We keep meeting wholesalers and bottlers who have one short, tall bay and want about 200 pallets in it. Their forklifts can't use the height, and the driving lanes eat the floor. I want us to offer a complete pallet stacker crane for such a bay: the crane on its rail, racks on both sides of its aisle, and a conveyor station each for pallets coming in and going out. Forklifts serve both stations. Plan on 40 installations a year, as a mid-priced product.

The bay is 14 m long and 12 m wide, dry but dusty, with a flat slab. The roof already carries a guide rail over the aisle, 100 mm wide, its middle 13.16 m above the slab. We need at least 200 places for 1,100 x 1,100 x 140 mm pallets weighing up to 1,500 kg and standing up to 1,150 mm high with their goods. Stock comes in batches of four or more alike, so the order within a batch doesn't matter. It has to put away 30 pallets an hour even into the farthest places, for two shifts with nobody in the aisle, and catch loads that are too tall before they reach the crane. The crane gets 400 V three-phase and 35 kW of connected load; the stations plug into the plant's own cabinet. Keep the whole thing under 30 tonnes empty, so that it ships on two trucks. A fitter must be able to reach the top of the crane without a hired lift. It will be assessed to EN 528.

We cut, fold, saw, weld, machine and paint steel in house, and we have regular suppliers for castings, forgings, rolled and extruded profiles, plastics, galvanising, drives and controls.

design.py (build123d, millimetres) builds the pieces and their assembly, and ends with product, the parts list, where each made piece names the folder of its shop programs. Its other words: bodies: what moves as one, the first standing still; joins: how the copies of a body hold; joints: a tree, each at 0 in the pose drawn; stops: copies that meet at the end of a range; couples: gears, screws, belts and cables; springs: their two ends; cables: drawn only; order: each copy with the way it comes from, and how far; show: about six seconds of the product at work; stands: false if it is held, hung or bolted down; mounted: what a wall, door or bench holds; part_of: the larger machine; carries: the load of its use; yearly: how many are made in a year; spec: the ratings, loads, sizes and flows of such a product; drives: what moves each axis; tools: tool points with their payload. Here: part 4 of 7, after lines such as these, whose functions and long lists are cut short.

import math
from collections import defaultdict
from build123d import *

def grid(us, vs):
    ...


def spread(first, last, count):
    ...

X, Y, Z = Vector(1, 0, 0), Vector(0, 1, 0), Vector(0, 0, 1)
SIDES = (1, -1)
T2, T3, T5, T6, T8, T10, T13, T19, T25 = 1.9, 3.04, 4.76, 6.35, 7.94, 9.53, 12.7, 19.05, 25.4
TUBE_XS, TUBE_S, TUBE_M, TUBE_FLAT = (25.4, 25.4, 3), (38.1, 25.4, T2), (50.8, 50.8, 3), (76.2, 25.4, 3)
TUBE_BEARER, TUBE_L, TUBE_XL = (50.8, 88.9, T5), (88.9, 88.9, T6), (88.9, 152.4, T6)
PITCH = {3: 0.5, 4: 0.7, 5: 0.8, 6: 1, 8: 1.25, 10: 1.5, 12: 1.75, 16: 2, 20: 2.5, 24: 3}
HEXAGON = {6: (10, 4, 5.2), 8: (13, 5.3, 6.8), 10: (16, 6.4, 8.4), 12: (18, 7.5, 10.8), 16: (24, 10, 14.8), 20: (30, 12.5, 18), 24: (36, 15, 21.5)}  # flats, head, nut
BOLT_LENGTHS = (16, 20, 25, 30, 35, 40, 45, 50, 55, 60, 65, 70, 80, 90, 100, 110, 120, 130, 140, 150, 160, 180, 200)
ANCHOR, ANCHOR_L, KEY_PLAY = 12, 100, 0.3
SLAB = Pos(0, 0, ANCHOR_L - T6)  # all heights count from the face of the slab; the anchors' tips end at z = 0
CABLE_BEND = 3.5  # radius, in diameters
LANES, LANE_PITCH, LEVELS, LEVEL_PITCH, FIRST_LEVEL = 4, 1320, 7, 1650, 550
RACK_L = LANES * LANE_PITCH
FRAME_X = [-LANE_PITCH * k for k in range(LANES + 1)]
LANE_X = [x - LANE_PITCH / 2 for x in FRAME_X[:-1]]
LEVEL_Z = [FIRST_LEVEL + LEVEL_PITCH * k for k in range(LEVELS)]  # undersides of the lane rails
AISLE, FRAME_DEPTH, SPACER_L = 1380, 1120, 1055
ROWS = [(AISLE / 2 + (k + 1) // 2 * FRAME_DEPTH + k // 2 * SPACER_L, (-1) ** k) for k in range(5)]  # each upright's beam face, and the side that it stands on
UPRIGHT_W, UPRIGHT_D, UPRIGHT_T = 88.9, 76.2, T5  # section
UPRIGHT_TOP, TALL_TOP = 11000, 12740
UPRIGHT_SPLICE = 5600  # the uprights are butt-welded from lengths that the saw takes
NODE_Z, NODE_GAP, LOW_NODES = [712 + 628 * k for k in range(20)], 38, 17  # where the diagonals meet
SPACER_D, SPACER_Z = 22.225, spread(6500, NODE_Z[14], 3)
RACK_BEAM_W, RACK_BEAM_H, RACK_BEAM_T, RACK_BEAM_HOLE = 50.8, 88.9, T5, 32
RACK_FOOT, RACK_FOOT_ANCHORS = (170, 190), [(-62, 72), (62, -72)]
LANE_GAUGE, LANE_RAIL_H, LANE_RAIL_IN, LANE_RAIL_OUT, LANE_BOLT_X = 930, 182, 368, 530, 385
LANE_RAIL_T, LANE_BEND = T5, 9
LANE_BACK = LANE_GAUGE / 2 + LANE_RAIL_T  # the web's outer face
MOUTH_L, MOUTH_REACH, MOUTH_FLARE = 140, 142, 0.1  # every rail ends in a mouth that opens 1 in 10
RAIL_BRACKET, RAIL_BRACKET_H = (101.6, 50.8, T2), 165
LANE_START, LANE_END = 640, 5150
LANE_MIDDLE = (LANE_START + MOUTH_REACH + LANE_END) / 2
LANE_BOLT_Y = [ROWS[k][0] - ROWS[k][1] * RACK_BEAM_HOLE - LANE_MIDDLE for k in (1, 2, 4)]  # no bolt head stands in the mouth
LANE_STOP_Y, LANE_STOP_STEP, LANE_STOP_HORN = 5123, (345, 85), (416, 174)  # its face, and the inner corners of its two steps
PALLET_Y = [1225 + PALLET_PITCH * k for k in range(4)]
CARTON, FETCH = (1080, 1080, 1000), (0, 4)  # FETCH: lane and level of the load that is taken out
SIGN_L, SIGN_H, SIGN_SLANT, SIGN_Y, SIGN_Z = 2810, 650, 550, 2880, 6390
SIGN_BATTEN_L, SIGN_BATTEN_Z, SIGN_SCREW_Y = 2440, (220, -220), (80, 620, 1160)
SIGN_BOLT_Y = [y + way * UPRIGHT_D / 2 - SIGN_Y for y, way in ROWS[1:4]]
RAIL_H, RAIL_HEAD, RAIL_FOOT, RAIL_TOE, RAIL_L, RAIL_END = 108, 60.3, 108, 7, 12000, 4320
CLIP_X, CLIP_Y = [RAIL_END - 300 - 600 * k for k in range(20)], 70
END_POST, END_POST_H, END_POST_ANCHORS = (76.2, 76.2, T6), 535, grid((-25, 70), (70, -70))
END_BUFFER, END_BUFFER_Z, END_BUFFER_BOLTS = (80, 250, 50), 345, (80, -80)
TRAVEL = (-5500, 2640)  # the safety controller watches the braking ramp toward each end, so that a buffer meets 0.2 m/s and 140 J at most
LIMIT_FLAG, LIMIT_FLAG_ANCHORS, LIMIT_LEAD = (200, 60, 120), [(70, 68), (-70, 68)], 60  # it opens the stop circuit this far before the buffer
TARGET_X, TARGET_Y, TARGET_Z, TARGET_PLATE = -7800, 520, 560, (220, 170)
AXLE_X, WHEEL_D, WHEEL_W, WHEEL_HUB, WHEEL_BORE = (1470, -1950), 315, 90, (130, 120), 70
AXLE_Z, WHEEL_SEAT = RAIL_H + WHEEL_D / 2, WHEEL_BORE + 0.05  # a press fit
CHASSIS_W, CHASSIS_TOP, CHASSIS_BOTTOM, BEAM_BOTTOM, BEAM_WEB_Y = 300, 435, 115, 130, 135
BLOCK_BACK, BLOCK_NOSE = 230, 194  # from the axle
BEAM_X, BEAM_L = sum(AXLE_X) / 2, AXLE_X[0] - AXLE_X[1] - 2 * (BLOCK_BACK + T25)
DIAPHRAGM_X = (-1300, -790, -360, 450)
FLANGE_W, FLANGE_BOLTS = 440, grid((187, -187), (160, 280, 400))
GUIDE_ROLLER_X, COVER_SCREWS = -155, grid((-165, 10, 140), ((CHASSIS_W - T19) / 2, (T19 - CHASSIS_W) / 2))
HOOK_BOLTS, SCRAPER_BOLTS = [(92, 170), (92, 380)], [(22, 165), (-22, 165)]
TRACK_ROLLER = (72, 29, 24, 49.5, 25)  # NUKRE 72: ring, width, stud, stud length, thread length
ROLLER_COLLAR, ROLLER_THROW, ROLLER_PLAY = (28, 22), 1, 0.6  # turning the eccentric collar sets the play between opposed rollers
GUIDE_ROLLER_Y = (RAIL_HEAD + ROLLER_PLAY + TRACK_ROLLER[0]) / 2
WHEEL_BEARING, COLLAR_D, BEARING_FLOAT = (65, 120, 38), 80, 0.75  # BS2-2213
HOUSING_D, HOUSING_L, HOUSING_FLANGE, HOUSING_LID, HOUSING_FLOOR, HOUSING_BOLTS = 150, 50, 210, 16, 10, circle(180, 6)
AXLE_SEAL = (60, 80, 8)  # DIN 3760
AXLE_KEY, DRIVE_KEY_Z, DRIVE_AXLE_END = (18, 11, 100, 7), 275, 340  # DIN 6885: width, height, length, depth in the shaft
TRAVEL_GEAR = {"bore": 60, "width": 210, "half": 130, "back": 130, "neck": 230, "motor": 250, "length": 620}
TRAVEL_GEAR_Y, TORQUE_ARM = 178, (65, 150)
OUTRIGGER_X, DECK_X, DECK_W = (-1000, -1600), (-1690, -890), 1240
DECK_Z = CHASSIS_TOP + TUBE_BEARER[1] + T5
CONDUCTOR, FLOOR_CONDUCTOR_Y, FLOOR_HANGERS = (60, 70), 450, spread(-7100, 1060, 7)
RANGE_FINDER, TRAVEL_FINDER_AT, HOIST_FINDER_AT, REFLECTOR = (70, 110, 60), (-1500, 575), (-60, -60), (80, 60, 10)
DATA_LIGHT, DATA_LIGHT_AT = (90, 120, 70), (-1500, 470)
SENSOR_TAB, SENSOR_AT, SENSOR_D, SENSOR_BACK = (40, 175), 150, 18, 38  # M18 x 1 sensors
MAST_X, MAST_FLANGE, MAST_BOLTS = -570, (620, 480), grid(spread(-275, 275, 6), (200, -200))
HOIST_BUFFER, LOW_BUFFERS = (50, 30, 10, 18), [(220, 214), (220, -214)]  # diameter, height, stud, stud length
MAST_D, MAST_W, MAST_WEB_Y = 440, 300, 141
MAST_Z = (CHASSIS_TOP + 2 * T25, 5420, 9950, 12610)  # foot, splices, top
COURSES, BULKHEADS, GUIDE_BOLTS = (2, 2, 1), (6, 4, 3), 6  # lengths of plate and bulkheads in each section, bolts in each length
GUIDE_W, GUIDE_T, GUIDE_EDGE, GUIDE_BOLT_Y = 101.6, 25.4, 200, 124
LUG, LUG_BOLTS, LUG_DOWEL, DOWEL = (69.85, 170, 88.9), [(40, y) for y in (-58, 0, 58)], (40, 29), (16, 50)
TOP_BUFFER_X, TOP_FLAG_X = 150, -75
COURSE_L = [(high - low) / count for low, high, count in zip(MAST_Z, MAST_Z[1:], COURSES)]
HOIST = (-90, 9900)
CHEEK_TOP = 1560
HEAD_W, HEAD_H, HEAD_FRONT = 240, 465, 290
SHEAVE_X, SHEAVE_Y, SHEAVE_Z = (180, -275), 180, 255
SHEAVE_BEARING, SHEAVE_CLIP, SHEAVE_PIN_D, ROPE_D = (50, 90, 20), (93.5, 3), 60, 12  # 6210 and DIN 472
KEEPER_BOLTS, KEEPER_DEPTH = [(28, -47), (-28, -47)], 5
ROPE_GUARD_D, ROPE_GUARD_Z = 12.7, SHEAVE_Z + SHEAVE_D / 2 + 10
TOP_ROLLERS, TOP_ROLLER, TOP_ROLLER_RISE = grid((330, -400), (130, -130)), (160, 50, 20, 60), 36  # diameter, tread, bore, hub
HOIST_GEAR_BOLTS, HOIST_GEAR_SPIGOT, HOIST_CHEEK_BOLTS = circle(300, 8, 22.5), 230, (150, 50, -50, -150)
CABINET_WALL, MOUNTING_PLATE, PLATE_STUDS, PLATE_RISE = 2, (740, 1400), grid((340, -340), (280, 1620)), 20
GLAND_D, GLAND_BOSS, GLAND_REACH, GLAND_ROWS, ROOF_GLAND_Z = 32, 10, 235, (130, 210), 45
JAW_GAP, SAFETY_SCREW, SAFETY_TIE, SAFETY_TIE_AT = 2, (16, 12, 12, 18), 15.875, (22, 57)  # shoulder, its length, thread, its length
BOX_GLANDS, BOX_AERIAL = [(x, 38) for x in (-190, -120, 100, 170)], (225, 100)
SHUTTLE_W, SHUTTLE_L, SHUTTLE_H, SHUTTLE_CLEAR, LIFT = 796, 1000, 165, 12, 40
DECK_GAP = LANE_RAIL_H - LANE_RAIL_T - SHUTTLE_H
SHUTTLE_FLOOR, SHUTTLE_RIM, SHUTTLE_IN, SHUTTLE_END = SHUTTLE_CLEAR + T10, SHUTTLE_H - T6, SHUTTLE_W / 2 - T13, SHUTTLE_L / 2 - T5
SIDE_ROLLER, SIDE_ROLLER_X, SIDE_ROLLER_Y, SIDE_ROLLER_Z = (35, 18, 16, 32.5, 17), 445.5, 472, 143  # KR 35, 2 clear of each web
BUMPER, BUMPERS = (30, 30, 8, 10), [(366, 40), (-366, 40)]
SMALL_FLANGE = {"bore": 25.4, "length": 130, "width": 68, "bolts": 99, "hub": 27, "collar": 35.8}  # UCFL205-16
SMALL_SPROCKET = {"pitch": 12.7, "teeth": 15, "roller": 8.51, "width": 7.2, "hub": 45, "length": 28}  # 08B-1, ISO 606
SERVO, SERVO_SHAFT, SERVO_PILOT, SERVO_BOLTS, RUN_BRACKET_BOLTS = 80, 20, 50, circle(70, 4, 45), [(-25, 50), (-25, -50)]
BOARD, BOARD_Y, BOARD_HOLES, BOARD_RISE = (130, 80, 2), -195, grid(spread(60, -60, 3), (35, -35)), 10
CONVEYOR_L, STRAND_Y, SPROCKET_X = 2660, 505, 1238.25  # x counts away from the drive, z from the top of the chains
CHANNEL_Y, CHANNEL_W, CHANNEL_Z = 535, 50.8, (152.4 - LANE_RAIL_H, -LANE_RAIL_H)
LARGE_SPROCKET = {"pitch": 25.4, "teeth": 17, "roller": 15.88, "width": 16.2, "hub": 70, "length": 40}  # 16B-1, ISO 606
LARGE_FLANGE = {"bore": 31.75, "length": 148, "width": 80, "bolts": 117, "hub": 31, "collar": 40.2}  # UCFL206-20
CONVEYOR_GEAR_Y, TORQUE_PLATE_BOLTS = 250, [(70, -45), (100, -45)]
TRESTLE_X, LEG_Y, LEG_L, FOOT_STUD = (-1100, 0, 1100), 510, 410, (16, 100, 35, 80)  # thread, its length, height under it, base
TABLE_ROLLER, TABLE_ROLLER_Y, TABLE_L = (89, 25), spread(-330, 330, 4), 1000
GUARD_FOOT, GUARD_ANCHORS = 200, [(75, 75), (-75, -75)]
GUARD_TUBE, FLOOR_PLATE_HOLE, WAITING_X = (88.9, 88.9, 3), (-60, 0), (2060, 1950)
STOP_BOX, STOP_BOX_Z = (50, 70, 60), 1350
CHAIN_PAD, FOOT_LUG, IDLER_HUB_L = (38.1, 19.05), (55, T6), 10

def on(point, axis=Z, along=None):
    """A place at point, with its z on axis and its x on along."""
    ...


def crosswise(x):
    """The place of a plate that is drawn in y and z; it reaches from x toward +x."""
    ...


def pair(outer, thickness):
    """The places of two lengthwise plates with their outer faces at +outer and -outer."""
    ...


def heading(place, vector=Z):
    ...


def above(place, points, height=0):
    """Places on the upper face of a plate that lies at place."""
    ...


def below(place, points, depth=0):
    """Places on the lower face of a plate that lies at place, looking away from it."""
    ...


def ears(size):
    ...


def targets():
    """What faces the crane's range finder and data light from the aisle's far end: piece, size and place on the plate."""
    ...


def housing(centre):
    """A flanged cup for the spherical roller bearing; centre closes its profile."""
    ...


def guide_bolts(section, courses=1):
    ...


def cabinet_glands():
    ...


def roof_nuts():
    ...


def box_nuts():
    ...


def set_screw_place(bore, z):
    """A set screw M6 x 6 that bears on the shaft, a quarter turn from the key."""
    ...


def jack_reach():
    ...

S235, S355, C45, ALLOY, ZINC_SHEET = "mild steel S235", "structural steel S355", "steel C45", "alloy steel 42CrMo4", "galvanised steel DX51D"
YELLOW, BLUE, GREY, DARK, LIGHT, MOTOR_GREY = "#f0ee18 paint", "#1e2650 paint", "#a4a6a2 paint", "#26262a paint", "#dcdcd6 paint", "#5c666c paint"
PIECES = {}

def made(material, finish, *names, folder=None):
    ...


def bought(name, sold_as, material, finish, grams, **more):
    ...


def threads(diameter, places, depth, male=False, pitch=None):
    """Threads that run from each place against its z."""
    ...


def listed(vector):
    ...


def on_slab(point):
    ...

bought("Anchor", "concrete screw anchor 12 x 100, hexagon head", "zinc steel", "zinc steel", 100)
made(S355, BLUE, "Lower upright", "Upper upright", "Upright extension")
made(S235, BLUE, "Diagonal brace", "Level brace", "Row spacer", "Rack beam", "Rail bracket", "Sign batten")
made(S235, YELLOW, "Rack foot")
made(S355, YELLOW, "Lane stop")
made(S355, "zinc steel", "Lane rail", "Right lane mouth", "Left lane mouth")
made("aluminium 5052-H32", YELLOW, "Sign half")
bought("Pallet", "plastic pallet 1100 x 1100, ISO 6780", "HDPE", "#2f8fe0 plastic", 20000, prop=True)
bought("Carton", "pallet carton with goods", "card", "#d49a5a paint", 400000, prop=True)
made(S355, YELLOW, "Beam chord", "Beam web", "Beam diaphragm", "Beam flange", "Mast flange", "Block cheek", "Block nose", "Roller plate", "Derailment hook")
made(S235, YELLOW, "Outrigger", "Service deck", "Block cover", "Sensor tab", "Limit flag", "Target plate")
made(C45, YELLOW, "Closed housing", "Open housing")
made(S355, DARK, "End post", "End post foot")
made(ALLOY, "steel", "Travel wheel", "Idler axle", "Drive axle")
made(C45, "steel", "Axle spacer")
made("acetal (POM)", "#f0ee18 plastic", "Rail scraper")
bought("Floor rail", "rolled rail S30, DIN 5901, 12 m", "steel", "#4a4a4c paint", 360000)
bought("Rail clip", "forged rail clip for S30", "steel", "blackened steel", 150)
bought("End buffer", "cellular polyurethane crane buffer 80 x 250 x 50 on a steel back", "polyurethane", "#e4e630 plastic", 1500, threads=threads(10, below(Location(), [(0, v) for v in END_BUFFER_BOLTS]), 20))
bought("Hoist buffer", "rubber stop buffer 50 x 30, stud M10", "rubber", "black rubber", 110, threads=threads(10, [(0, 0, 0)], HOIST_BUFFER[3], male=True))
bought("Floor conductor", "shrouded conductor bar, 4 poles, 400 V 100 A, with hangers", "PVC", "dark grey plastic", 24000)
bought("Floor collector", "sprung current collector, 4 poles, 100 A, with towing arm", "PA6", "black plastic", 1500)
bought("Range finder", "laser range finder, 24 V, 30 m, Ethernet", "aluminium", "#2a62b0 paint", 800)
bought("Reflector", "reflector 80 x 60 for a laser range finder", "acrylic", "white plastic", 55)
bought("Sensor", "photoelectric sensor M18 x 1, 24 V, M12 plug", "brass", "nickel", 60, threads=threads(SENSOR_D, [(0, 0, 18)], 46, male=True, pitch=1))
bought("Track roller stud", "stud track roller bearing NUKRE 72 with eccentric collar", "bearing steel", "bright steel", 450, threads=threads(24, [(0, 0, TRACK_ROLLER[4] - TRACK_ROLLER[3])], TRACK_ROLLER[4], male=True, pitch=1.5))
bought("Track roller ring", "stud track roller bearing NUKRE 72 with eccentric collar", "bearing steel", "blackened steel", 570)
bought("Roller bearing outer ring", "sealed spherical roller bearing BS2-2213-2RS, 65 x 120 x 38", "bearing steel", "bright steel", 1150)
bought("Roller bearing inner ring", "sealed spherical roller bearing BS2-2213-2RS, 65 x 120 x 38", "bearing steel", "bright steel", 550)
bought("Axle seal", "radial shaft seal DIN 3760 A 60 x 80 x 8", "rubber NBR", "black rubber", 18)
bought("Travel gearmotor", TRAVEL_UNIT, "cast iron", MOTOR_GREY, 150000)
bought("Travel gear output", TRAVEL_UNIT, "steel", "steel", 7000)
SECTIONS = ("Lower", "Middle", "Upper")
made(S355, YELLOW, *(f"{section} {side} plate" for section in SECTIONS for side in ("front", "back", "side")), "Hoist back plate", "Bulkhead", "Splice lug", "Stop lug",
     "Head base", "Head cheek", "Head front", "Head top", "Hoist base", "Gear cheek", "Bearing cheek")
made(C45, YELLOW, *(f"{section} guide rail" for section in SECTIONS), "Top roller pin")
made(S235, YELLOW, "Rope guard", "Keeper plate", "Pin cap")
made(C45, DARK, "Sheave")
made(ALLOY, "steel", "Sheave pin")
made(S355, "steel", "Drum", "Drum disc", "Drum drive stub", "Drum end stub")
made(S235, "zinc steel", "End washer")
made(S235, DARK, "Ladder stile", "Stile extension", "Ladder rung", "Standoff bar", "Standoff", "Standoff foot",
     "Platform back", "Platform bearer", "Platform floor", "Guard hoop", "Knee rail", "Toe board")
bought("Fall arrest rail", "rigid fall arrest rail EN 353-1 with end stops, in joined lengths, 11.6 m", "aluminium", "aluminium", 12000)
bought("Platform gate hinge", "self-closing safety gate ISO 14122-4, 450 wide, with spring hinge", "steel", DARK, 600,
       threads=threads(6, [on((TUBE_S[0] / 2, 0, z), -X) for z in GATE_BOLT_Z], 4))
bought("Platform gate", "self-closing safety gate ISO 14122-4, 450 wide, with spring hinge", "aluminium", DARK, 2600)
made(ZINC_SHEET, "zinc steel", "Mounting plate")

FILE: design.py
PIECES["Dowel"] = {"bought": "ISO2338 16x50"}
bought("Sheave bearing outer ring", "ball bearing 6210-2RS C3", "bearing steel", "bright steel", 310)
bought("Sheave bearing inner ring", "ball bearing 6210-2RS C3", "bearing steel", "bright steel", 150)
bought("Sheave circlip", "internal circlip DIN 472 90 x 3", "spring steel", "blackened steel", 35, flexible=True)
bought("Top roller", "guide roller 160 x 50 with polyurethane tyre and two 6204 ball bearings, 650 kg", "cast iron", "black plastic", 2400)
bought("Top roller hub", "guide roller 160 x 50 with polyurethane tyre and two 6204 ball bearings, 650 kg", "bearing steel", "steel", 130)
bought("Axle key", "parallel key DIN6885 A 18 x 11 x 100", C45, "steel", 150)
bought("Drum key", "parallel key DIN6885 A 25 x 14 x 160", C45, "steel", 425)
bought("Hub key", "parallel key DIN6885 A 25 x 14 x 63", C45, "steel", 158)
bought("Right rope turns", "steel wire rope 12 mm, 6 x 36, 100 kN, left lay", "steel", "blackened steel", 1250)
bought("Left rope turns", "steel wire rope 12 mm, 6 x 36, 100 kN, right lay", "steel", "blackened steel", 1250)
bought("Rope clamp", "drum clamp for 12 mm rope", "steel", "zinc steel", 130)
HOIST_UNIT = "helical-bevel gearbox 30:1, hollow shaft 90, with asynchronous servo motor 400 V 22 kW, brake 300 N m and encoder"
bought("Hoist gearmotor", HOIST_UNIT, "cast iron", MOTOR_GREY, 380000, threads=threads(16, below(Location(), HOIST_GEAR_BOLTS), 30))
bought("Hoist gear output", HOIST_UNIT, "steel", "steel", 19000)
bought("Governor", "overspeed governor for 6 mm rope, 1.15 m/s, with switch", "steel", DARK, 6000)
bought("Governor pulley", "overspeed governor for 6 mm rope, 1.15 m/s, with switch", "cast iron", DARK, 4000)
bought("Rope tensioner", "governor rope tension pulley with weight", "steel", DARK, 21000)
bought("Tension pulley", "governor rope tension pulley with weight", "cast iron", DARK, 4000)
bought("Cabinet", "steel enclosure 800 x 1700 x 345 with two doors, IP54", "steel", YELLOW, 48000, threads=threads(8, [(u, v, PLATE_RISE) for u, v in PLATE_STUDS], 16) + threads(5, roof_nuts(), 10)
       + threads(GLAND_D, cabinet_glands(), GLAND_BOSS, pitch=1.5))
bought("Cabinet door", "steel enclosure 800 x 1700 x 345 with two doors, IP54", "steel", YELLOW, 11000)
bought("Filter fan", "filter fan 400 V 40 W, 230 m3/h, IP54", "ABS", "grey plastic", 2000)
bought("Exit filter", "outlet filter 255 x 255, IP54", "ABS", "grey plastic", 350)
bought("Cable gland", "cable gland M32 x 1.5 with sealing insert, IP68", "PA6", "black plastic", 22, threads=threads(GLAND_D, [(0, 0, 0)], GLAND_BOSS, male=True, pitch=1.5))
bought("Stop button", "emergency stop button 22 mm, low 40 mm head, twist release, 2 NC", "PA6", "red plastic", 50, threads=threads(22, [(0, 0, 0)], 14, male=True, pitch=1.5))
bought("Stop button nut", "fixing ring M22 x 1.5", "PA6", "grey plastic", 2, threads=threads(22, [(0, 0, 6)], 6, pitch=1.5))
bought("Main isolator", "side-operated switch disconnector, 3 poles, 400 V 100 A", "PA6", "red plastic", 700)
bought("Isolator handle", "lockable rotary handle with 6 mm shaft, for a 22 mm hole", "PA6", "red plastic", 100, threads=threads(22, [(0, 0, 0)], 14, male=True, pitch=1.5))
bought("Circuit breakers", "circuit breaker group 400 V: 10 A, 6 A, 2 A", "PA6", "white plastic", 750)
bought("Drive breakers", "circuit breaker group 400 V: 63 A, 32 A, 6 A", "PA6", "white plastic", 1100)
bought("Contactor", "safety contactor 400 V 80 A, coil 24 V", "PA6", "grey plastic", 1000)
bought("Brake rectifiers", "twin brake rectifier with safety relays on the DC side, 400 V 2 A", "PA6", "black plastic", 400)
bought("Travel inverter", "frequency inverter 400 V 11 kW, 24 A, 48 A peak, safe torque off", "aluminium", "dark grey plastic", 7500)
bought("Hoist inverter", "frequency inverter 400 V 22 kW, 46 A, 92 A peak, safe torque off", "aluminium", "dark grey plastic", 15000)
bought("Power supply", "power supply 400 V to 24 V 20 A", "aluminium", "aluminium", 1100)
bought("PLC", "programmable controller 24 V, 32 inputs, 16 outputs, Ethernet", "ABS", "dark grey plastic", 1400)
bought("Safety controller", "two-channel safety controller 24 V with speed and position monitoring, safe Ethernet", "ABS", "yellow plastic", 600)
bought("Network switch", "Ethernet switch 24 V", "aluminium", "#2a62b0 paint", 500)
bought("Terminal strip", "terminal strip 400 V 100 A with earth bar", "PA6", "grey plastic", 1400)
bought("Braking resistor", "twin braking resistor 6 kW in a perforated case", "steel", "zinc steel", 9000)
bought("Data light link", "optical data link 24 V, 100 Mbit/s", "aluminium", "red paint", 900)
bought("Radio station", "radio base station 868 MHz with a safe stop channel and two aerials, 24 V, Ethernet", "ABS", "grey plastic", 800)
bought("Signal tower", "signal light and horn 24 V 5 W", "PC", "orange plastic", 500)

made(S355, YELLOW, "Carriage cheek", "Edge roller lug", "Back post", "Back beam", "Side beam", "Front leg", "Front beam", "Cradle bearer", "Cradle stool", "Yoke plate", "Equaliser")
made(S235, YELLOW, "Back panel", "Stage bearer", "Stage floor", "Reflector arm")
made(S235, YELLOW, "Stage hoop", folder="guard_hoop")
made(S235, YELLOW, "Stage knee rail", folder="knee_rail")
made(S355, DARK, "Cradle rail", "Right cradle mouth", "Left cradle mouth")
made(S235, DARK, "Safety shaft", "Safety lever", "Safety tie")
bought("Load pin", "load measuring pin 25 mm, 40 kN, 24 V", "stainless steel", "stainless steel", 600)
bought("Wedge socket", "wedge socket EN 13411-6 for 12 mm rope", "cast steel", "zinc steel", 1200)
for hand, gear, cam in (("left", "Safety gear", "Safety cam"), ("right", "Far safety gear", "Far safety cam")):
    bought(gear, f"progressive safety gear 2500 kg, 1.2 m/s, floating, {hand} hand, with sprung jaw and switch", "steel", DARK, 13000)
    bought(cam, f"progressive safety gear 2500 kg, 1.2 m/s, floating, {hand} hand, with sprung jaw and switch", "steel", "steel", 1600)
bought("Spring pin", "spring pin ISO 8752 6 x 36", "spring steel", "blackened steel", 5)
bought("Safety screw", "shoulder screw 16 x 12, M12, 12.9", "steel", "blackened steel", 70, threads=threads(SAFETY_SCREW[2], [(0, 0, 0)], SAFETY_SCREW[3], male=True))
bought("Hold-off spring", "tension spring with eyes, wire 3, outside 21, 48 coils, free length 187, 2.95 N/mm", "spring steel", "zinc steel", 160)
STOP_PIN_UNIT = "electric stop pin actuator 24 V 30 W, pin 25, stroke 40, raised by a spring, 5 kN across, with position switches"
bought("Stop pin drive", STOP_PIN_UNIT, "steel", DARK, 2300)
bought("Stop pin", STOP_PIN_UNIT, "steel", "chrome", 460)
bought("Rope grip", "governor rope coupler for 6 mm rope, stud M10", "steel", "zinc steel", 170, threads=threads(10, [(0, 0, 0)], 8, male=True))
bought("Carriage box", "steel enclosure 540 x 270 x 200, IP54", "steel", YELLOW, 8000, threads=threads(5, box_nuts(), 9) + threads(GLAND_D, below(Location(), BOX_GLANDS), GLAND_BOSS, pitch=1.5))
bought("Carriage box door", "steel enclosure 540 x 270 x 200, IP54", "steel", YELLOW, 2600)
bought("Shuttle charger", "battery charger 400 V to 48 V 15 A", "aluminium", "aluminium", 2200)
bought("Remote inputs", "safe remote input and output unit with radio and 24 V supply", "ABS", "grey plastic", 600)
bought("Mast conductor", "shrouded conductor bar, 4 poles, 400 V 40 A, with hangers", "PVC", "dark grey plastic", 24000)
bought("Carriage collector", "sprung current collector, 4 poles, 40 A", "PA6", "black plastic", 600)
bought("Grommet", "cable grommet for an 11 mm hole and 8 mm cable", "rubber", "black rubber", 1, flexible=True)
bought("Charging contact", "sprung charging contact, 2 poles, 48 V 20 A", "PA6", "copper", 60)

made(S355, YELLOW, "Shuttle floor", "Shuttle side", "Shuttle end", "Side roller lug", "Lifting deck", "Deck rib")
made(S235, YELLOW, "End cover")
made(S235, "zinc steel", "Run motor bracket", "Lift motor bridge", "Bridge post", "Sensor bracket")
made(C45, "steel", "Shuttle axle", "Idler pin", "Screw foot", "Deck post")
PIECES["Set screw"] = {"bought": "ISO4026 M6x6"}

def set_screw_thread(bore, z):
    return threads(6, [set_screw_place(bore, z)], 6)


def flange_unit(name, sold_as, sizes, grams):
    bought(name, sold_as, "cast iron", MOTOR_GREY, 0.8 * grams)
    bought(name + " insert", sold_as, "bearing steel", "bright steel", 0.2 * grams, threads=set_screw_thread(sizes["bore"], sizes["collar"] - 4.5))


flange_unit("Axle bearing", "oval flanged bearing unit UCFL205-16, shaft 25.4", SMALL_FLANGE, 620)
bought("Side roller stud", "stud track roller bearing KR 35", "bearing steel", "bright steel", 90, threads=threads(16, [(0, 0, SIDE_ROLLER[4] - SIDE_ROLLER[3])], SIDE_ROLLER[4], male=True, pitch=1.5))
bought("Side roller ring", "stud track roller bearing KR 35", "bearing steel", "blackened steel", 80)
bought("Bumper", "rubber stop buffer 30 x 30, stud M8", "rubber", "black rubber", 35, threads=threads(8, [(0, 0, 0)], BUMPER[3], male=True))
bought("Key switch", "key selector switch 22 mm, 2 NO", "PA6", "black plastic", 50, threads=threads(22, [(0, 0, 0)], 14, male=True, pitch=1.5))
bought("Aerial", "low-profile aerial 868 MHz for a 22 mm hole, with coaxial lead", "ABS", "black plastic", 45, threads=threads(22, [(0, 0, 0)], 14, male=True, pitch=1.5))
bought("Small key", "parallel key 6.35 x 6.35 x 25, ANSI B17.1", C45, "steel", 7)
bought("Servo key", "parallel key DIN6885 A 6 x 6 x 25", C45, "steel", 7)
bought("Drive wheel", "polyurethane drive wheel 120 x 50, keyed bore 25.4, 600 kg", "cast iron", "black plastic", 2700)
bought("Idler wheel", "load wheel 120 x 50 with polyurethane tyre and two 6204 ball bearings, 600 kg", "cast iron", "black plastic", 1750)
bought("Idler wheel hub", "load wheel 120 x 50 with polyurethane tyre and two 6204 ball bearings, 600 kg", "bearing steel", "steel", 100)
bought("Axle sprocket", "sprocket 08B-1, 15 teeth, keyed bore 25.4", C45, "steel", 300, threads=set_screw_thread(SMALL_FLANGE["bore"], SMALL_SPROCKET["length"] / 2))
bought("Small sprocket", "sprocket 08B-1, 15 teeth, keyed bore 20", C45, "steel", 341, threads=set_screw_thread(SERVO_SHAFT, SMALL_SPROCKET["length"] / 2))
bought("Motor chain", "roller chain 08B-1, 36 pitches", "steel", "grey steel", 320)
bought("Axle chain", "roller chain 08B-1, 106 pitches", "steel", "grey steel", 940)
bought("Chain tensioner", "sprung arc slider for 08B-1 chain, 60 N", "HDPE", "black plastic", 50)
bought("Lift chain", "roller chain 08B-1, 196 pitches", "steel", "grey steel", 1740)
bought("Run gearmotor", "planetary gearbox 25:1 with servo motor 48 V 1 kW, brake and encoder", "steel", DARK, 6500, threads=threads(6, below(Location(), SERVO_BOLTS), 12))
bought("Run gear output", "planetary gearbox 25:1 with servo motor 48 V 1 kW, brake and encoder", "steel", "steel", 320)
bought("Lift gearmotor", "right-angle planetary gearbox 15:1 with servo motor 48 V 750 W, brake and encoder", "steel", DARK, 7000, threads=threads(6, below(Location(), SERVO_BOLTS), 12))
bought("Lift gear output", "right-angle planetary gearbox 15:1 with servo motor 48 V 750 W, brake and encoder", "steel", "steel", 340)
bought("Screw bearing outer ring", "double-row angular ball bearing 3204-2RS", "bearing steel", "bright steel", 110)
bought("Screw bearing inner ring", "double-row angular ball bearing 3204-2RS", "bearing steel", "bright steel", 50)
bought("Shim ring", "support ring DIN 988 20 x 28 x 2", "steel", "steel", 5)
bought("Ball screw", "ball screw and nut 25 x 5, thread 82 long, 13 kN", "steel", "bright steel", 430)
bought("Ball nut", "ball screw and nut 25 x 5, thread 82 long, 13 kN", "steel", "bright steel", 350)
bought("Cover post", "male-female hexagon standoff M6 to M5, 137 long, steel", "zinc steel", "zinc steel", 90, threads=threads(6, [(0, 0, 0)], 8, male=True) + threads(5, [(0, 0, SHUTTLE_RIM - SHUTTLE_FLOOR)], 14))
bought("Board standoff", "brass board pillar M3, 10 high, with stud", "brass", "brass", 2.2, threads=threads(3, [(0, 0, 0)], 6, male=True) + threads(3, [(0, 0, BOARD_RISE)], 6))
bought("Battery", "lithium iron phosphate battery 48 V 20 Ah with protection board, thermistor, fuse and contactor", "ABS", "#2a62b0 plastic", 9500)
bought("Servo drive", "servo drive 48 V 30 A, 60 A peak, safe torque off, CAN", "aluminium", "black paint", 550)
bought("Safety receiver", "radio stop receiver 868 MHz with two-channel safety relay, 24 V", "ABS", "yellow plastic", 300)
bought("Charging pad", "charging pad, 2 poles, 48 V 20 A", "PA6", "copper", 45)
made("FR4", "green", "Control board")

made(S235, GREY, "Left channel", "Right channel", "Cross tie", "Conveyor leg", "Leg gusset", "Leg plate", "Stringer", "Leg tie", "Chain track", "Torque plate", "Pick stop",
     "Take-up plate", "Take-up block", "Take-up lug", "Guide post", "Knee brace", "Floor plate", "Table bridge", "Table runner", "Table yoke", "Table end")
made(S355, GREY, "Docking rail", "Right dock mouth", "Left dock mouth", "Dock stop")
made(S235, GREY, "Pick sensor tab", folder="sensor_tab")
made(S235, LIGHT, "Long side guide", "Short side guide", "Pallet stop")
made(S235, YELLOW, "Guard foot", "Guard post", "Guard top rail", "Guard low rail", "Guard cap")
made("aluminium 6063-T6", "aluminium", "Gate post", "Gate strut", "Gate lintel")
made("aluminium 5052-H32", "aluminium", "Gate foot", "Gate corner")
made("acetal (POM)", "black plastic", "Wear strip", "Chain pad")
made(C45, "steel", "Conveyor shaft")
flange_unit("Shaft bearing", "oval flanged bearing unit UCFL206-20, shaft 31.75", LARGE_FLANGE, 930)
for foot, base, grams in (("Levelling foot", "steel base 80", 600), ("Anchored foot", "steel base 80 with a lug for an anchor", 640)):
    bought(foot, f"levelling foot M16 x 100, {base}, 1500 kg", "zinc steel", "zinc steel", grams, threads=threads(16, [(0, 0, FOOT_STUD[1] + FOOT_STUD[2])], FOOT_STUD[1], male=True))
bought("Drive sprocket", "sprocket 16B-1, 17 teeth, keyed bore 31.75", C45, "steel", 2200, threads=threads(6, [set_screw_place(LARGE_FLANGE["bore"], LARGE_SPROCKET["length"] / 2)], 6))
bought("Idler sprocket", "idler sprocket 16B-1, 17 teeth, with ball bearing on a hub tapped M20", C45, "steel", 1550)
bought("Idler sprocket hub", "idler sprocket 16B-1, 17 teeth, with ball bearing on a hub tapped M20", "bearing steel", "bright steel", 180,
       threads=threads(20, [(0, 0, IDLER_HUB_L)], IDLER_HUB_L + CHANNEL_Y - STRAND_Y - T6))
bought("Conveyor chain", "roller chain 16B-1 with straight plates, 212 pitches", "steel", "blackened steel", 14600)
CONVEYOR_UNIT = "helical-bevel gearbox 41:1, hollow shaft 31.75, with brake motor 400 V 1.1 kW and its inverter"
bought("Conveyor gearmotor", CONVEYOR_UNIT, "aluminium", MOTOR_GREY, 22000, threads=threads(10, below(Location(), TORQUE_PLATE_BOLTS), 18))
bought("Conveyor gear output", CONVEYOR_UNIT, "steel", "steel", 900)
bought("Table bush", "flanged sintered bronze bush 20 x 25 x 30", "sintered bronze", "brass", 42)
bought("Table post", "shoulder screw 20 x 75, M16, 12.9", "steel", "blackened steel", 290, threads=threads(16, [(0, 0, 22)], 22, male=True))
bought("Motor roller", "pallet drum motor roller 89 x 1000, 400 V 120 W, with gearbox and brake", "steel", "zinc steel", 7000)
bought("Motor roller stator", "pallet drum motor roller 89 x 1000, 400 V 120 W, with gearbox and brake", "steel", "steel", 9000,
       threads=threads(12, [Pos(0, 0, TABLE_L / 2)] + below(Location(), [(0, 0)], TABLE_L / 2), 20))
bought("Table jack", "electric screw jack actuator 20 kN, 15 mm/s, with brake motor 400 V 0.75 kW and limit switches", "cast iron", MOTOR_GREY, 32000)
bought("Table jack ram", "electric screw jack actuator 20 kN, 15 mm/s, with brake motor 400 V 0.75 kW and limit switches", "steel", "chrome", 3500, threads=threads(16, [(0, 0, jack_reach())], 30))
bought("Field distributor", "field distributor 400 V 16 A and 24 V, with safe bus node, motor starters and a plug for the plant's control cabinet", "aluminium", "grey plastic", 1300)
bought("Photocell", "through-beam photocell 24 V with M12 plug", "ABS", "dark grey plastic", 90)
bought("Stop box", "enclosure for one 22 mm button, IP65, with M12 plug", "ABS", "yellow plastic", 80, threads=threads(22, [(0, 0, STOP_BOX[2])], 16, pitch=1.5))


# ---------------------------------------------------------------- Where the pieces go, in the order of assembly

PLACES, BODIES = defaultdict(list), defaultdict(list, ground=[])
JOINS, JOINTS, COUPLES, STOPS, SPRINGS, DRIVES, CABLES, MOUNTED = [], [], [], [], [], [], [], []
STANDARDS = {"Bolt": "ISO4017", "Nut": "ISO4032", "Thin nut": "ISO4035", "Screw": "ISO4762", "Sunk screw": "ISO10642"}


def join(kind, these, those):
    JOINS.extend([a, b, kind] for a, b in zip(these, those))


def standard(kind, size):
    PIECES[f"{kind} {size}"] = {"bought": f"{STANDARDS[kind]} {size}"}
    return f"{kind} {size}"


def place_of(copy):
    piece, number = copy.rsplit("-", 1)
    return PLACES[piece][int(number) - 1]


def latest(piece, count=1):
    """The last copies of a piece that were placed."""
    return [f"{piece}-{len(PLACES[piece]) - k}" for k in range(count)]


def placed(piece, shape):
    return [SLAB * place * shape for place in PLACES[piece]]


class Group:
    """Pieces that are put together in order. Places and ways are given in the group's own frame."""

    def __init__(self, name, body, frame=Location()):
        self.name, self.body, self.frame, self.steps = name, body, frame, []

    def point(self, point):
        return (self.frame * Pos(*point)).position

    def way(self, vector, place=Location()):
        return listed(heading(self.frame * place, vector))

    def entry(self, way, travel, place=Location()):
        """How a piece comes in: along its own z, along a vector, along a list of moves, or laid in place."""
        if isinstance(way, str):
            return {"in_place": way}
        if isinstance(way, list):
            return {"path": [self.way(move) for move in way]}
        return {"from": self.way(Z, place) if way is None else self.way(way), "travel": travel}

    def copy(self, piece, place, body=None):
        PLACES[piece].append(self.frame * place)
        BODIES[body or self.body].append(f"{piece}-{len(PLACES[piece])}")
        return BODIES[body or self.body][-1]

    def put(self, piece, places=Location(), way=None, travel=150, body=None, **joins):
        """Copies of one piece; those that come the same way share a step. joins: kind=[copies] that each is joined to."""
        names, steps = [], {}
        for place in places if isinstance(places, list) else [places]:
            names.append(self.copy(piece, place, body))
            entry = self.entry(way, travel, place)
            steps.setdefault(str(entry), {"put": [], **entry})["put"].append(names[-1])
        self.steps += steps.values()
        JOINS.extend(([other, name] if kind == "weld" else [name, other]) + [kind] for kind, others in joins.items() for other in others for name in names)
        return names

    def unit(self, parts, place, way=None, travel=150):
        """The parts {piece: body} of one bought unit."""
        names = [self.copy(piece, place, body) for piece, body in parts.items()]
        self.steps.append({"put": names, **self.entry(way, travel, place)})
        return names

    def take(self, group, way=Z, travel=300):
        self.steps += [{"group": group.name, "steps": group.steps}, {"put": ["@" + group.name], **self.entry(way, travel)}]

    def screw(self, kind, thread, length, places, body=None):
        return self.put(standard(kind, f"M{thread}x{length}"), places, travel=length + 5, body=body)

    def nut(self, thread, places, travel=20):
        return self.put(standard("Nut", f"M{thread}"), places, travel=travel)

    def bolt(self, thread, grip, places):
        """Hexagon bolts with their heads at places, and their nuts."""
        length = next(n for n in BOLT_LENGTHS if n >= grip + HEXAGON[thread][2] + PITCH[thread])
        self.screw("Bolt", thread, length, places)
        self.nut(thread, [place * Location((0, 0, -grip), (180, 0, 0)) for place in places], round(length - grip + 2))

    def anchor(self, feet, holes, grip):
        """Bolts the copies in feet to the slab."""
        MOUNTED.extend(feet)
        self.drive_anchors([place for foot in feet for place in above(place_of(foot), holes, grip)])

    def drive_anchors(self, places):
        MOUNTED.extend(self.put("Anchor", places, travel=ANCHOR_L + 2))

    def hinge(self, name, place, **more):
        """A body that turns about the z of place."""
        JOINTS.append({"name": name, "type": "hinge", "on": self.body, "moves": name, "at": on_slab(self.point(place.position)), "axis": self.way(Z, place), **more})
        return name

    def slide(self, name, body, point, axis, ends, **more):
        JOINTS.append({"name": name, "type": "slide", "on": self.body, "moves": body, "at": on_slab(self.point(point)), "axis": self.way(axis), "range": list(ends), **more})

    def bearing(self, name, place, turns, housing=(), shaft=(), way=None, travel=150, outer_turns=False):
        """A bearing; housing and shaft are those of its seats that it is pressed to."""
        bodies = (turns, self.body) if outer_turns else (self.body, turns)
        outer, inner = self.unit({f"{name} outer ring": bodies[0], f"{name} inner ring": bodies[1]}, place, way, travel)
        join("press", [outer], housing)
        join("press", [inner], shaft)

    def cable(self, diameter, *route, finish="black rubber"):
        """A cable along route, with round bends; a coordinate given as None stays as it was."""
        points = [Vector(route[0])]
        for stop in route[1:]:
            points.append(Vector(*[old if new is None else new for old, new in zip(points[-1], stop)]))
        ways = [(b - a).normalized() for a, b in zip(points, points[1:])]
        through = [(points[0], ways[0])]
        for corner, before, after in zip(points[1:], ways, ways[1:]):
            reach = CABLE_BEND * diameter * math.tan(math.radians(before.get_angle(after)) / 2)
            through += [(corner - before * reach, before), (corner + after * reach, after)] if reach > 0.01 else []
        through.append((points[-1], ways[-1]))
        CABLES.append({"d": diameter, "finish": finish, "through": [[self.body, on_slab(self.point(point)), self.way(way)] for point, way in through]})


def to(x=None, y=None, z=None):
    return x, y, z


def point_on(copy, *point):
    return (place_of(copy) * Pos(*point)).position


site = Group("site", "ground")


def build_frames(frames):
    """Welded tube frames with their feet, and the spacers between them; gives the uprights by tier and row."""
    posts = [[frame * Location((0, y + way * UPRIGHT_D / 2, 0), (0, 0, 90 - 90 * way)) for frame in frames] for y, way in ROWS]
    feet = site.put("Rack foot", sum(posts, []))
    lengths = (("Lower upright", T6, posts), ("Upper upright", UPRIGHT_SPLICE, posts), ("Upright extension", UPRIGHT_TOP, posts[:2]))
    tiers = [[site.put(piece, [post * Pos(0, 0, z) for post in row]) for row in rows] for piece, z, rows in lengths]
    join("weld", sum(tiers[0], []), feet)
    for lower, upper in zip(tiers, tiers[1:]):
        join("weld", sum(lower, []), sum(upper, []))
    for first, heights in ((0, NODE_Z), (2, NODE_Z[:LOW_NODES])):
        spans = [(low + NODE_GAP, high - NODE_GAP) for low, high in zip(heights, heights[1:])] + [(NODE_Z[-1] + NODE_GAP,) * 2] * (first == 0)
        for k, span in enumerate(spans):
            rows = first + k % 2, first + 1 - k % 2
            a, b = (Vector(0, ROWS[row][0] + ROWS[row][1] * UPRIGHT_D, z) for row, z in zip(rows, span))
            braces = site.put("Diagonal brace" if b.Z > a.Z else "Level brace", [frame * on(a, b - a, X if b.Y < a.Y else -X) for frame in frames], X)
            for row, z in zip(rows, span):
                join("weld", tiers[(z > UPRIGHT_SPLICE) + (z > UPRIGHT_TOP)][row], braces)
    site.anchor(feet, RACK_FOOT_ANCHORS, T6)
    spacers = [frame * on((0, y, z), Y) for frame in frames for y, _ in ROWS[1::2] for z in SPACER_Z]
    site.put("Row spacer", spacers, X)
    site.screw("Bolt", 10, 90, [place for spacer in spacers for place in above(spacer, [(0, 0)], SPACER_L + UPRIGHT_D) + below(spacer, [(0, 0)], UPRIGHT_D)])
    return tiers


def fit_mouths(group, kind, ends, rails, way, **joins):
    """Welds mouths to pairs of rails, the right one first; each of ends lies between a pair, which runs on along its y."""
    for k, (hand, s) in enumerate(zip(("Right", "Left"), SIDES)):
        slant = Location((s * (LANE_BACK + LANE_BEND), 0, 0), (0, 0, s * math.degrees(math.atan(MOUTH_FLARE))))
        join("weld", rails[k::2], group.put(f"{hand} {kind} mouth", [end * slant for end in ends], way, **joins))


def stop_places(end):
    """The places of the stops in a pair of rails, with their faces at end."""
    return [end * on((0, T13 / 2, LANE_RAIL_T), -Y * s, X * s) for s in SIDES]


def build_rack(side):
    """The block on one side of the aisle, with its loads."""
    block = Location() if side > 0 else Location((-RACK_L, 0, 0), (0, 0, 180))
    tiers = build_frames([block * Pos(x, 0, 0) for x in FRAME_X])
    for row, (y, way) in enumerate(ROWS):  # beams and uprights are welded all round into portals, which hold the block along the aisle
        places = [block * Location((-RACK_L / 2, y, z), (0, 0, 90 - 90 * way)) for z in LEVEL_Z]
        beams, reach = site.put("Rack beam", places, -X), LANE_BACK + RAIL_BRACKET[0] / 2 + MOUTH_FLARE * MOUTH_L * (row == 0)
        for beam, z in zip(beams, LEVEL_Z):
            join("weld", tiers[z > UPRIGHT_SPLICE][row], [beam] * len(FRAME_X))
        seats = [(x + RACK_L / 2 + s * reach, -RACK_BEAM_W / 2) for x in LANE_X for s in SIDES]
        join("weld", [beam for beam in beams for _ in seats], site.put("Rail bracket", [seat for place in places for seat in above(place, seats)]))
    lanes = [block * Pos(x, 0, z) for z in LEVEL_Z for x in LANE_X]
    middles, tracks = [lane * Pos(0, LANE_MIDDLE, 0) for lane in lanes], Group(f"lane rails {side}", "ground")
    rails = tracks.put("Lane rail", [middle * Rot(0, 0, turn) for middle in middles for turn in (0, 180)])
    fit_mouths(tracks, "lane", [lane * Pos(0, LANE_START + MOUTH_REACH, 0) for lane in lanes], rails, -Y * side)
    join("weld", rails, tracks.put("Lane stop", [place for lane in lanes for place in stop_places(lane * Pos(0, LANE_STOP_Y, 0))], Y * side))
    site.take(tracks)
    site.put(standard("Bolt", "M10x16"), [middle * Pos(s * LANE_BOLT_X, y, LANE_RAIL_T) for middle in middles for s in SIDES for y in LANE_BOLT_Y], travel=300)
    slots = {(k, y): lane * Pos(0, y, LANE_RAIL_H) for k, lane in enumerate(lanes) for y in PALLET_Y}
    if side > 0:
        fetched = slots.pop((LANES * FETCH[1] + FETCH[0], PALLET_Y[0]))
        for joint in JOINTS:  # the load stays in its lane until the shuttle fetches it
            joint["after"] = {"fetched load": 0, **joint.get("after", {})}
        moving_load("fetched load", fetched, Vector(0, -PALLET_Y[0], LIFT - DECK_GAP), after=at_lane(*FETCH))
    pallets = site.put("Pallet", list(slots.values()), Z, 30)
    for k in range(2):
        join("rests", pallets, [rails[2 * lane + k] for lane, _ in slots])
    join("rests", site.put("Carton", list(slots.values()), Z, 30), pallets)


def hang_sign():
    face = UPRIGHT_W / 2 + TUBE_S[1]
    site.put("Sign batten", [on((face - TUBE_S[1] / 2, SIGN_Y, SIGN_Z + z), Y, Z) for z in SIGN_BATTEN_Z], X)
    site.bolt(8, UPRIGHT_W + T2, [on((UPRIGHT_W / 2 + T2, SIGN_Y + y, SIGN_Z + z), X) for y, z in grid(SIGN_BOLT_Y, SIGN_BATTEN_Z)])
    for s in SIDES:
        half = on((face, SIGN_Y, SIGN_Z), X, Y * s)
        site.put("Sign half", half)
        site.bolt(6, T3 + TUBE_S[1], above(half, grid(SIGN_SCREW_Y, SIGN_BATTEN_Z), T3))


def moving_load(name, place, move, **more):
    """A load that only lies there, and that the machines carry off."""
    site.put("Carton", place, Z, 30, name, rests=site.put("Pallet", place, Z, 30, name))
    site.slide(name, name, place.position, move.normalized(), (0, move.length), loose=True, **more)


crane = Group("crane", "crane")
crane.steps = site.steps  # the crane is erected on its rail
TRAVEL_LIMIT = on((-1250, BEAM_WEB_Y, 200), -Z, -X)


def track_roller(group, name, hole, grip, way=None, kind="Track roller", thread=TRACK_ROLLER[2], throw=ROLLER_THROW):
    """A stud roller in its hole, whose x runs along the track, with its nut behind the plate; gives its ring."""
    place = hole * Pos(throw, 0, 0)
    _, ring = group.unit({f"{kind} stud": None, f"{kind} ring": group.hinge(name, place * Pos(0, 0, 15))}, place, way, 55)
    group.put(standard("Thin nut", f"M{thread}x1.5"), below(place, [(0, 0)], grip), travel=26)
    return ring


def rolls_on(joint, slide, between):
    COUPLES.append({"follows": joint, "drive": slide, "between": between, "friction": True})


def fit_device(group, piece, size, place, travel=150):
    names = group.put(piece, place, travel=travel)
    group.screw("Screw", 5, 10, above(place, ears(size), 3))
    return names


def lay_track():
    MOUNTED.extend(site.put("Floor rail", Pos(RAIL_END, 0, 0)))
    clips = [Location((x, s * CLIP_Y, 0), (0, 0, 90 - 90 * s)) for x in CLIP_X for s in SIDES]
    site.anchor(site.put("Rail clip", clips), [(0, 0)], T13)
    site.anchor(site.put("Floor conductor", Pos(0, FLOOR_CONDUCTOR_Y, 0)), [(x, CONDUCTOR[0] - 5) for x in FLOOR_HANGERS], T6)
    limit = (TRAVEL_LIMIT * Pos(0, SENSOR_AT, 0)).position
    for s, axle, end in zip(SIDES, AXLE_X, TRAVEL[::-1]):
        stop = Group(f"end post {end}", "ground", Location((axle + end + s * (BLOCK_NOSE + END_BUFFER[2] + END_POST[0] / 2), 0, 0), (0, 0, 90 - 90 * s)))
        foot = stop.put("End post foot")
        stop.put("End post", weld=foot)
        buffer = stop.put("End buffer", on((-END_POST[0] / 2, 0, END_BUFFER_Z), -X))
        stop.screw("Bolt", 10, 90, [on((END_POST[0] / 2, 0, END_BUFFER_Z + z), X) for z in END_BUFFER_BOLTS])
        site.take(stop)
        site.anchor(foot, END_POST_ANCHORS, T19)
        STOPS.append({"joint": "travel", "at": end, "between": [f"Block nose-{len(PLACES['End buffer'])}", buffer[0]]})
        site.anchor(site.put("Limit flag", Pos(limit.X + end + s * (LIMIT_FLAG[0] / 2 - LIMIT_LEAD), limit.Y, 0)), LIMIT_FLAG_ANCHORS, T6)

    stand, face = Group("target stand", "ground", Pos(TARGET_X, TARGET_Y, 0)), on((GUARD_TUBE[0] / 2, 0, TARGET_Z), X)
    foot = stand.put("Guard foot")
    stand.put("Target plate", face, weld=stand.put("Guard post", Pos(0, 0, T6), weld=foot))
    for piece, size, u in targets():
        fit_device(stand, piece, size, face * Pos(u, 0, T8))
    site.take(stand)
    site.anchor(foot, GUARD_ANCHORS, T6)


def wheel_block(name, frame, driven):
    group = Group(name + " block", "crane", frame)
    flange = group.put("Beam flange", crosswise(-BLOCK_BACK))
    shelf = group.put("Roller plate", Pos(0, 0, CHASSIS_BOTTOM), X, weld=flange)
    cheeks = group.put("Block cheek", [Pos(0, 0, AXLE_Z) * side for side in pair(CHASSIS_W / 2, T19)], X, weld=flange + shelf)
    group.put("Block nose", crosswise(BLOCK_NOSE - T19), weld=cheeks)
    for k, s in enumerate(SIDES, 1):
        track_roller(group, f"{name} guide {k}", on((GUIDE_ROLLER_X, s * GUIDE_ROLLER_Y, CHASSIS_BOTTOM), -Z), T25)

    axis = on((0, 0, AXLE_Z), -Y, Z)
    turns = group.hinge(name + " wheel", axis)
    wheel = group.put("Travel wheel", axis, Z, 400, turns)
    keyed = Group(name + " axle", turns, frame * axis)
    axle = keyed.put("Drive axle" if driven else "Idler axle", press=wheel)
    keyed.put("Axle key", Pos(WHEEL_BORE / 2, 0, 0), X)
    group.take(keyed, Y, 550)
    group.put("Axle spacer", axis * Pos(0, 0, WHEEL_HUB[1] / 2), travel=300, body=turns)
    for s in SIDES:
        face = on((0, -s * CHASSIS_W / 2, AXLE_Z), -Y * s, Z)
        piece = "Open housing" if driven and s > 0 else "Closed housing"
        group.bearing("Roller bearing", face * Pos(0, 0, -HOUSING_FLOOR - WHEEL_BEARING[2]), turns, shaft=axle, travel=300)
        group.put(piece, face, travel=300)
        group.screw("Bolt", 12, 35, above(face, HOUSING_BOLTS, HOUSING_LID))
    group.put("Block cover", Pos(0, 0, CHASSIS_TOP - T5))
    group.screw("Bolt", 8, 16, above(Location(), COVER_SCREWS, CHASSIS_TOP))
    rolls_on(turns, "travel", [wheel[0], "Floor rail-1"])
    if driven:
        group.put("Axle seal", axis * Pos(0, 0, CHASSIS_W / 2 + HOUSING_LID - AXLE_SEAL[2]), travel=250, press=["Open housing-1"])
        group.put("Axle key", axis * Pos(TRAVEL_GEAR["bore"] / 2, 0, DRIVE_KEY_Z), Z, body=turns)
    return group

def build_chassis():
    beam = Group("bottom beam", "crane")
    middle = Pos(BEAM_X, 0, 0)
    floor = beam.put("Beam chord", middle * Pos(0, 0, BEAM_BOTTOM))
    webs = beam.put("Beam web", [middle * side for side in pair(BEAM_WEB_Y, T19)], Z, weld=floor)
    beam.put("Beam diaphragm", [crosswise(x) for x in DIAPHRAGM_X], Z, 300, weld=floor + webs)
    top = beam.put("Beam chord", middle * Pos(0, 0, CHASSIS_TOP - T19), weld=webs)
    beam.put("Beam flange", [middle * Rot(0, 0, turn) * crosswise(BEAM_L / 2) for turn in (0, 180)], weld=floor + webs + top)
    beam.put("Mast flange", Pos(MAST_X, 0, CHASSIS_TOP), weld=top)
    outriggers = beam.put("Outrigger", [on((x, 0, CHASSIS_TOP + TUBE_BEARER[1] / 2), Y) for x in OUTRIGGER_X], Z, weld=top)
    beam.put("Service deck", Pos(sum(DECK_X) / 2, 0, DECK_Z - T5), weld=outriggers)
    beam.put("Sensor tab", TRAVEL_LIMIT, Y, weld=webs[:1])
    beam.put("Sensor", TRAVEL_LIMIT * Pos(0, SENSOR_AT, 0), travel=50)
    fit_device(beam, "Range finder", RANGE_FINDER, Location((*TRAVEL_FINDER_AT, DECK_Z), (0, 0, 90)))
    fit_device(beam, "Range finder", RANGE_FINDER, Pos(*HOIST_FINDER_AT, CHASSIS_TOP))
    fit_device(beam, "Data light link", DATA_LIGHT, Location((*DATA_LIGHT_AT, DECK_Z), (0, 0, 90)))

    ends = [Location((x, 0, 0), (0, 0, turn)) for x, turn in zip(AXLE_X, (0, 180))]
    for name, end, s in zip(("front", "rear"), ends, SIDES):
        beam.take(wheel_block(name, end, driven=s < 0), X * s)
        beam.bolt(20, 2 * T25, above(end * crosswise(-BLOCK_BACK), FLANGE_BOLTS, T25))
    gear = ends[1] * on((0, -TRAVEL_GEAR_Y, AXLE_Z), -Y, Z)
    drive = beam.unit({"Travel gearmotor": None, "Travel gear output": "rear wheel"}, gear, travel=450)
    beam.screw("Bolt", 20, 45, [gear * Pos(0, 0, DRIVE_AXLE_END - TRAVEL_GEAR_Y + 15)], "rear wheel")
    beam.screw("Bolt", 16, 60, above(gear, [TORQUE_ARM], 12))
    DRIVES.append({"joint": "travel", "by": drive, "rated": 3900, "peak": 7000, "speed": 2670, "brake": True})  # 72 N m x 9 x 0.95 at the wheel

    crane.take(beam)
    for end, s in zip(ends, SIDES):
        nose = end * crosswise(BLOCK_NOSE)
        crane.put("Derailment hook", nose, Y * s)
        crane.put("Derailment hook", nose * Location((0, 0, T19), (0, 180, 0)), -Y * s)
        crane.screw("Bolt", 16, 35, above(nose, [(side * y, z) for y, z in HOOK_BOLTS for side in SIDES], T19))
        crane.put("Rail scraper", nose)
        crane.screw("Bolt", 8, 25, above(nose, SCRAPER_BOLTS, T10))
    site.slide("travel", "crane", (BEAM_X, 0, RAIL_H), X, TRAVEL)


def lug_places(z):
    return [Rot(0, 0, turn) * Pos(MAST_D / 2, 0, z) for turn in (0, 180)]


def mast_section(k):
    name, length = SECTIONS[k], COURSE_L[k] * COURSES[k]
    mast = Group(f"{name} mast", "crane", Pos(MAST_X, 0, MAST_Z[k]))
    courses = [Pos(0, 0, COURSE_L[k] * n) for n in range(COURSES[k])]
    walls = []  # of each course: back, two sides, front
    for n, course in enumerate(courses):
        back = mast.put("Hoist back plate" if (k, n) == (0, 1) else f"{name} back plate", course * crosswise(-MAST_D / 2))
        walls.append(back + mast.put(f"{name} side plate", [course * side for side in pair(MAST_WEB_Y, T6)], X, weld=back))
    for z in spread(130, length - 130, BULKHEADS[k]):
        mast.put("Bulkhead", Pos(0, 0, z), X, MAST_D, weld=walls[int(z // COURSE_L[k])])
    for wall, course in zip(walls, courses):
        wall += mast.put(f"{name} front plate", course * crosswise(MAST_D / 2 - T13), weld=wall[1:])
    for lower, upper in zip(walls, walls[1:]):
        join("weld", lower, upper)
    if k:
        join("weld", mast.put("Splice lug", lug_places(0), -Z), walls[0][::-3])
    else:
        mast.put("Mast flange", Pos(0, 0, -T25), -Z, weld=walls[0])
    lugs = mast.put("Splice lug", lug_places(length - LUG[2]), Z)
    join("weld", lugs, walls[-1][::-3])
    if name == "Upper":
        stops = [Location((TOP_BUFFER_X, s * MAST_WEB_Y, CHEEK_TOP + HOIST[1] + HOIST_BUFFER[1] - MAST_Z[k]), (0, 0, 90 - 90 * s)) for s in SIDES]
        join("weld", mast.put("Stop lug", stops), walls[0][1:3])
        mast.put("Stop lug", Pos(TOP_FLAG_X - TOP_BUFFER_X, 0, 0) * stops[1], weld=walls[0][2:3])  # the upper limit sensor's flag
        buffers = mast.put("Hoist buffer", [below(stop, [(0, LOW_BUFFERS[0][1] - MAST_WEB_Y)])[0] for stop in stops])
        STOPS.append({"joint": "hoist", "at": HOIST[1], "between": ["Carriage cheek-1", buffers[0]]})
    join("press", mast.put("Dowel", [lug * Pos(*LUG_DOWEL, -30) for lug in lug_places(length)]), lugs)
    mast.put(f"{name} guide rail", [Location((MAST_D / 2 + GUIDE_T / 2, s * (GUIDE_EDGE - GUIDE_W / 2), 0), (0, 0, 90 - 90 * s)) for s in SIDES], X)
    mast.screw("Bolt", 16, 40, above(crosswise(MAST_D / 2), grid((GUIDE_BOLT_Y, -GUIDE_BOLT_Y), guide_bolts(k, COURSES[k])), GUIDE_T))
    return mast


def mast_head():
    head = Group("head", "crane", Pos(MAST_X, 0, MAST_Z[-1]))
    base = head.put("Head base")
    cheeks = head.put("Head cheek", pair(HEAD_W / 2, T13), Z, weld=base)
    head.put("Head front", crosswise(HEAD_FRONT - T13), weld=cheeks)
    head.put("Rope guard", [on((x, 0, ROPE_GUARD_Z), Y) for x in SHEAVE_X], travel=400, weld=cheeks)
    head.put("Head top", Pos(0, 0, HEAD_H), weld=cheeks)
    width = SHEAVE_BEARING[2]
    for x in SHEAVE_X:
        head.put("Sheave pin", on((x, 0, SHEAVE_Z), -Y), travel=400)
        keeper = on((x, -HEAD_W / 2, SHEAVE_Z), -Y)
        head.put("Keeper plate", keeper, [-Z * 10, -Y * 100])
        head.screw("Bolt", 10, 20, above(keeper, KEEPER_BOLTS, T6))
        for s in SIDES:
            axis = on((x, s * SHEAVE_Y, SHEAVE_Z), Y * s)
            turns = head.hinge(f"sheave {len(PLACES['Sheave']) + 1}", on(axis.position, Y))
            wheel = Group(turns, "crane", head.frame * axis)
            sheave = wheel.put("Sheave", body=turns)
            for z in (-width, 0):
                wheel.bearing("Sheave bearing", Pos(0, 0, z), turns, housing=sheave, outer_turns=True)
            wheel.put("Sheave circlip", Pos(0, 0, width), body=turns, snap=sheave)
            head.take(wheel, Y * s, 150)
            head.put("Pin cap", axis * Pos(0, 0, width))
            head.screw("Bolt", 12, 30, [axis * Pos(0, 0, width + T10)])
    seats = above(Location(), TOP_ROLLERS, HEAD_H + T19)
    head.put("Top roller pin", seats)
    for k, seat in enumerate(seats, 1):
        hub = seat * Pos(0, 0, TOP_ROLLER_RISE)
        head.unit({"Top roller hub": None, "Top roller": head.hinge(f"top roller {k}", hub * Pos(0, 0, TOP_ROLLER[3] / 2))}, hub)
    ends = above(Location(), TOP_ROLLERS, HEAD_H + T19 + TOP_ROLLER_RISE + TOP_ROLLER[3]) + below(Pos(0, 0, HEAD_H), TOP_ROLLERS)
    head.put("End washer", ends, travel=20)
    head.screw("Bolt", 10, 20, [end * Pos(0, 0, T5) for end in ends])
    return head
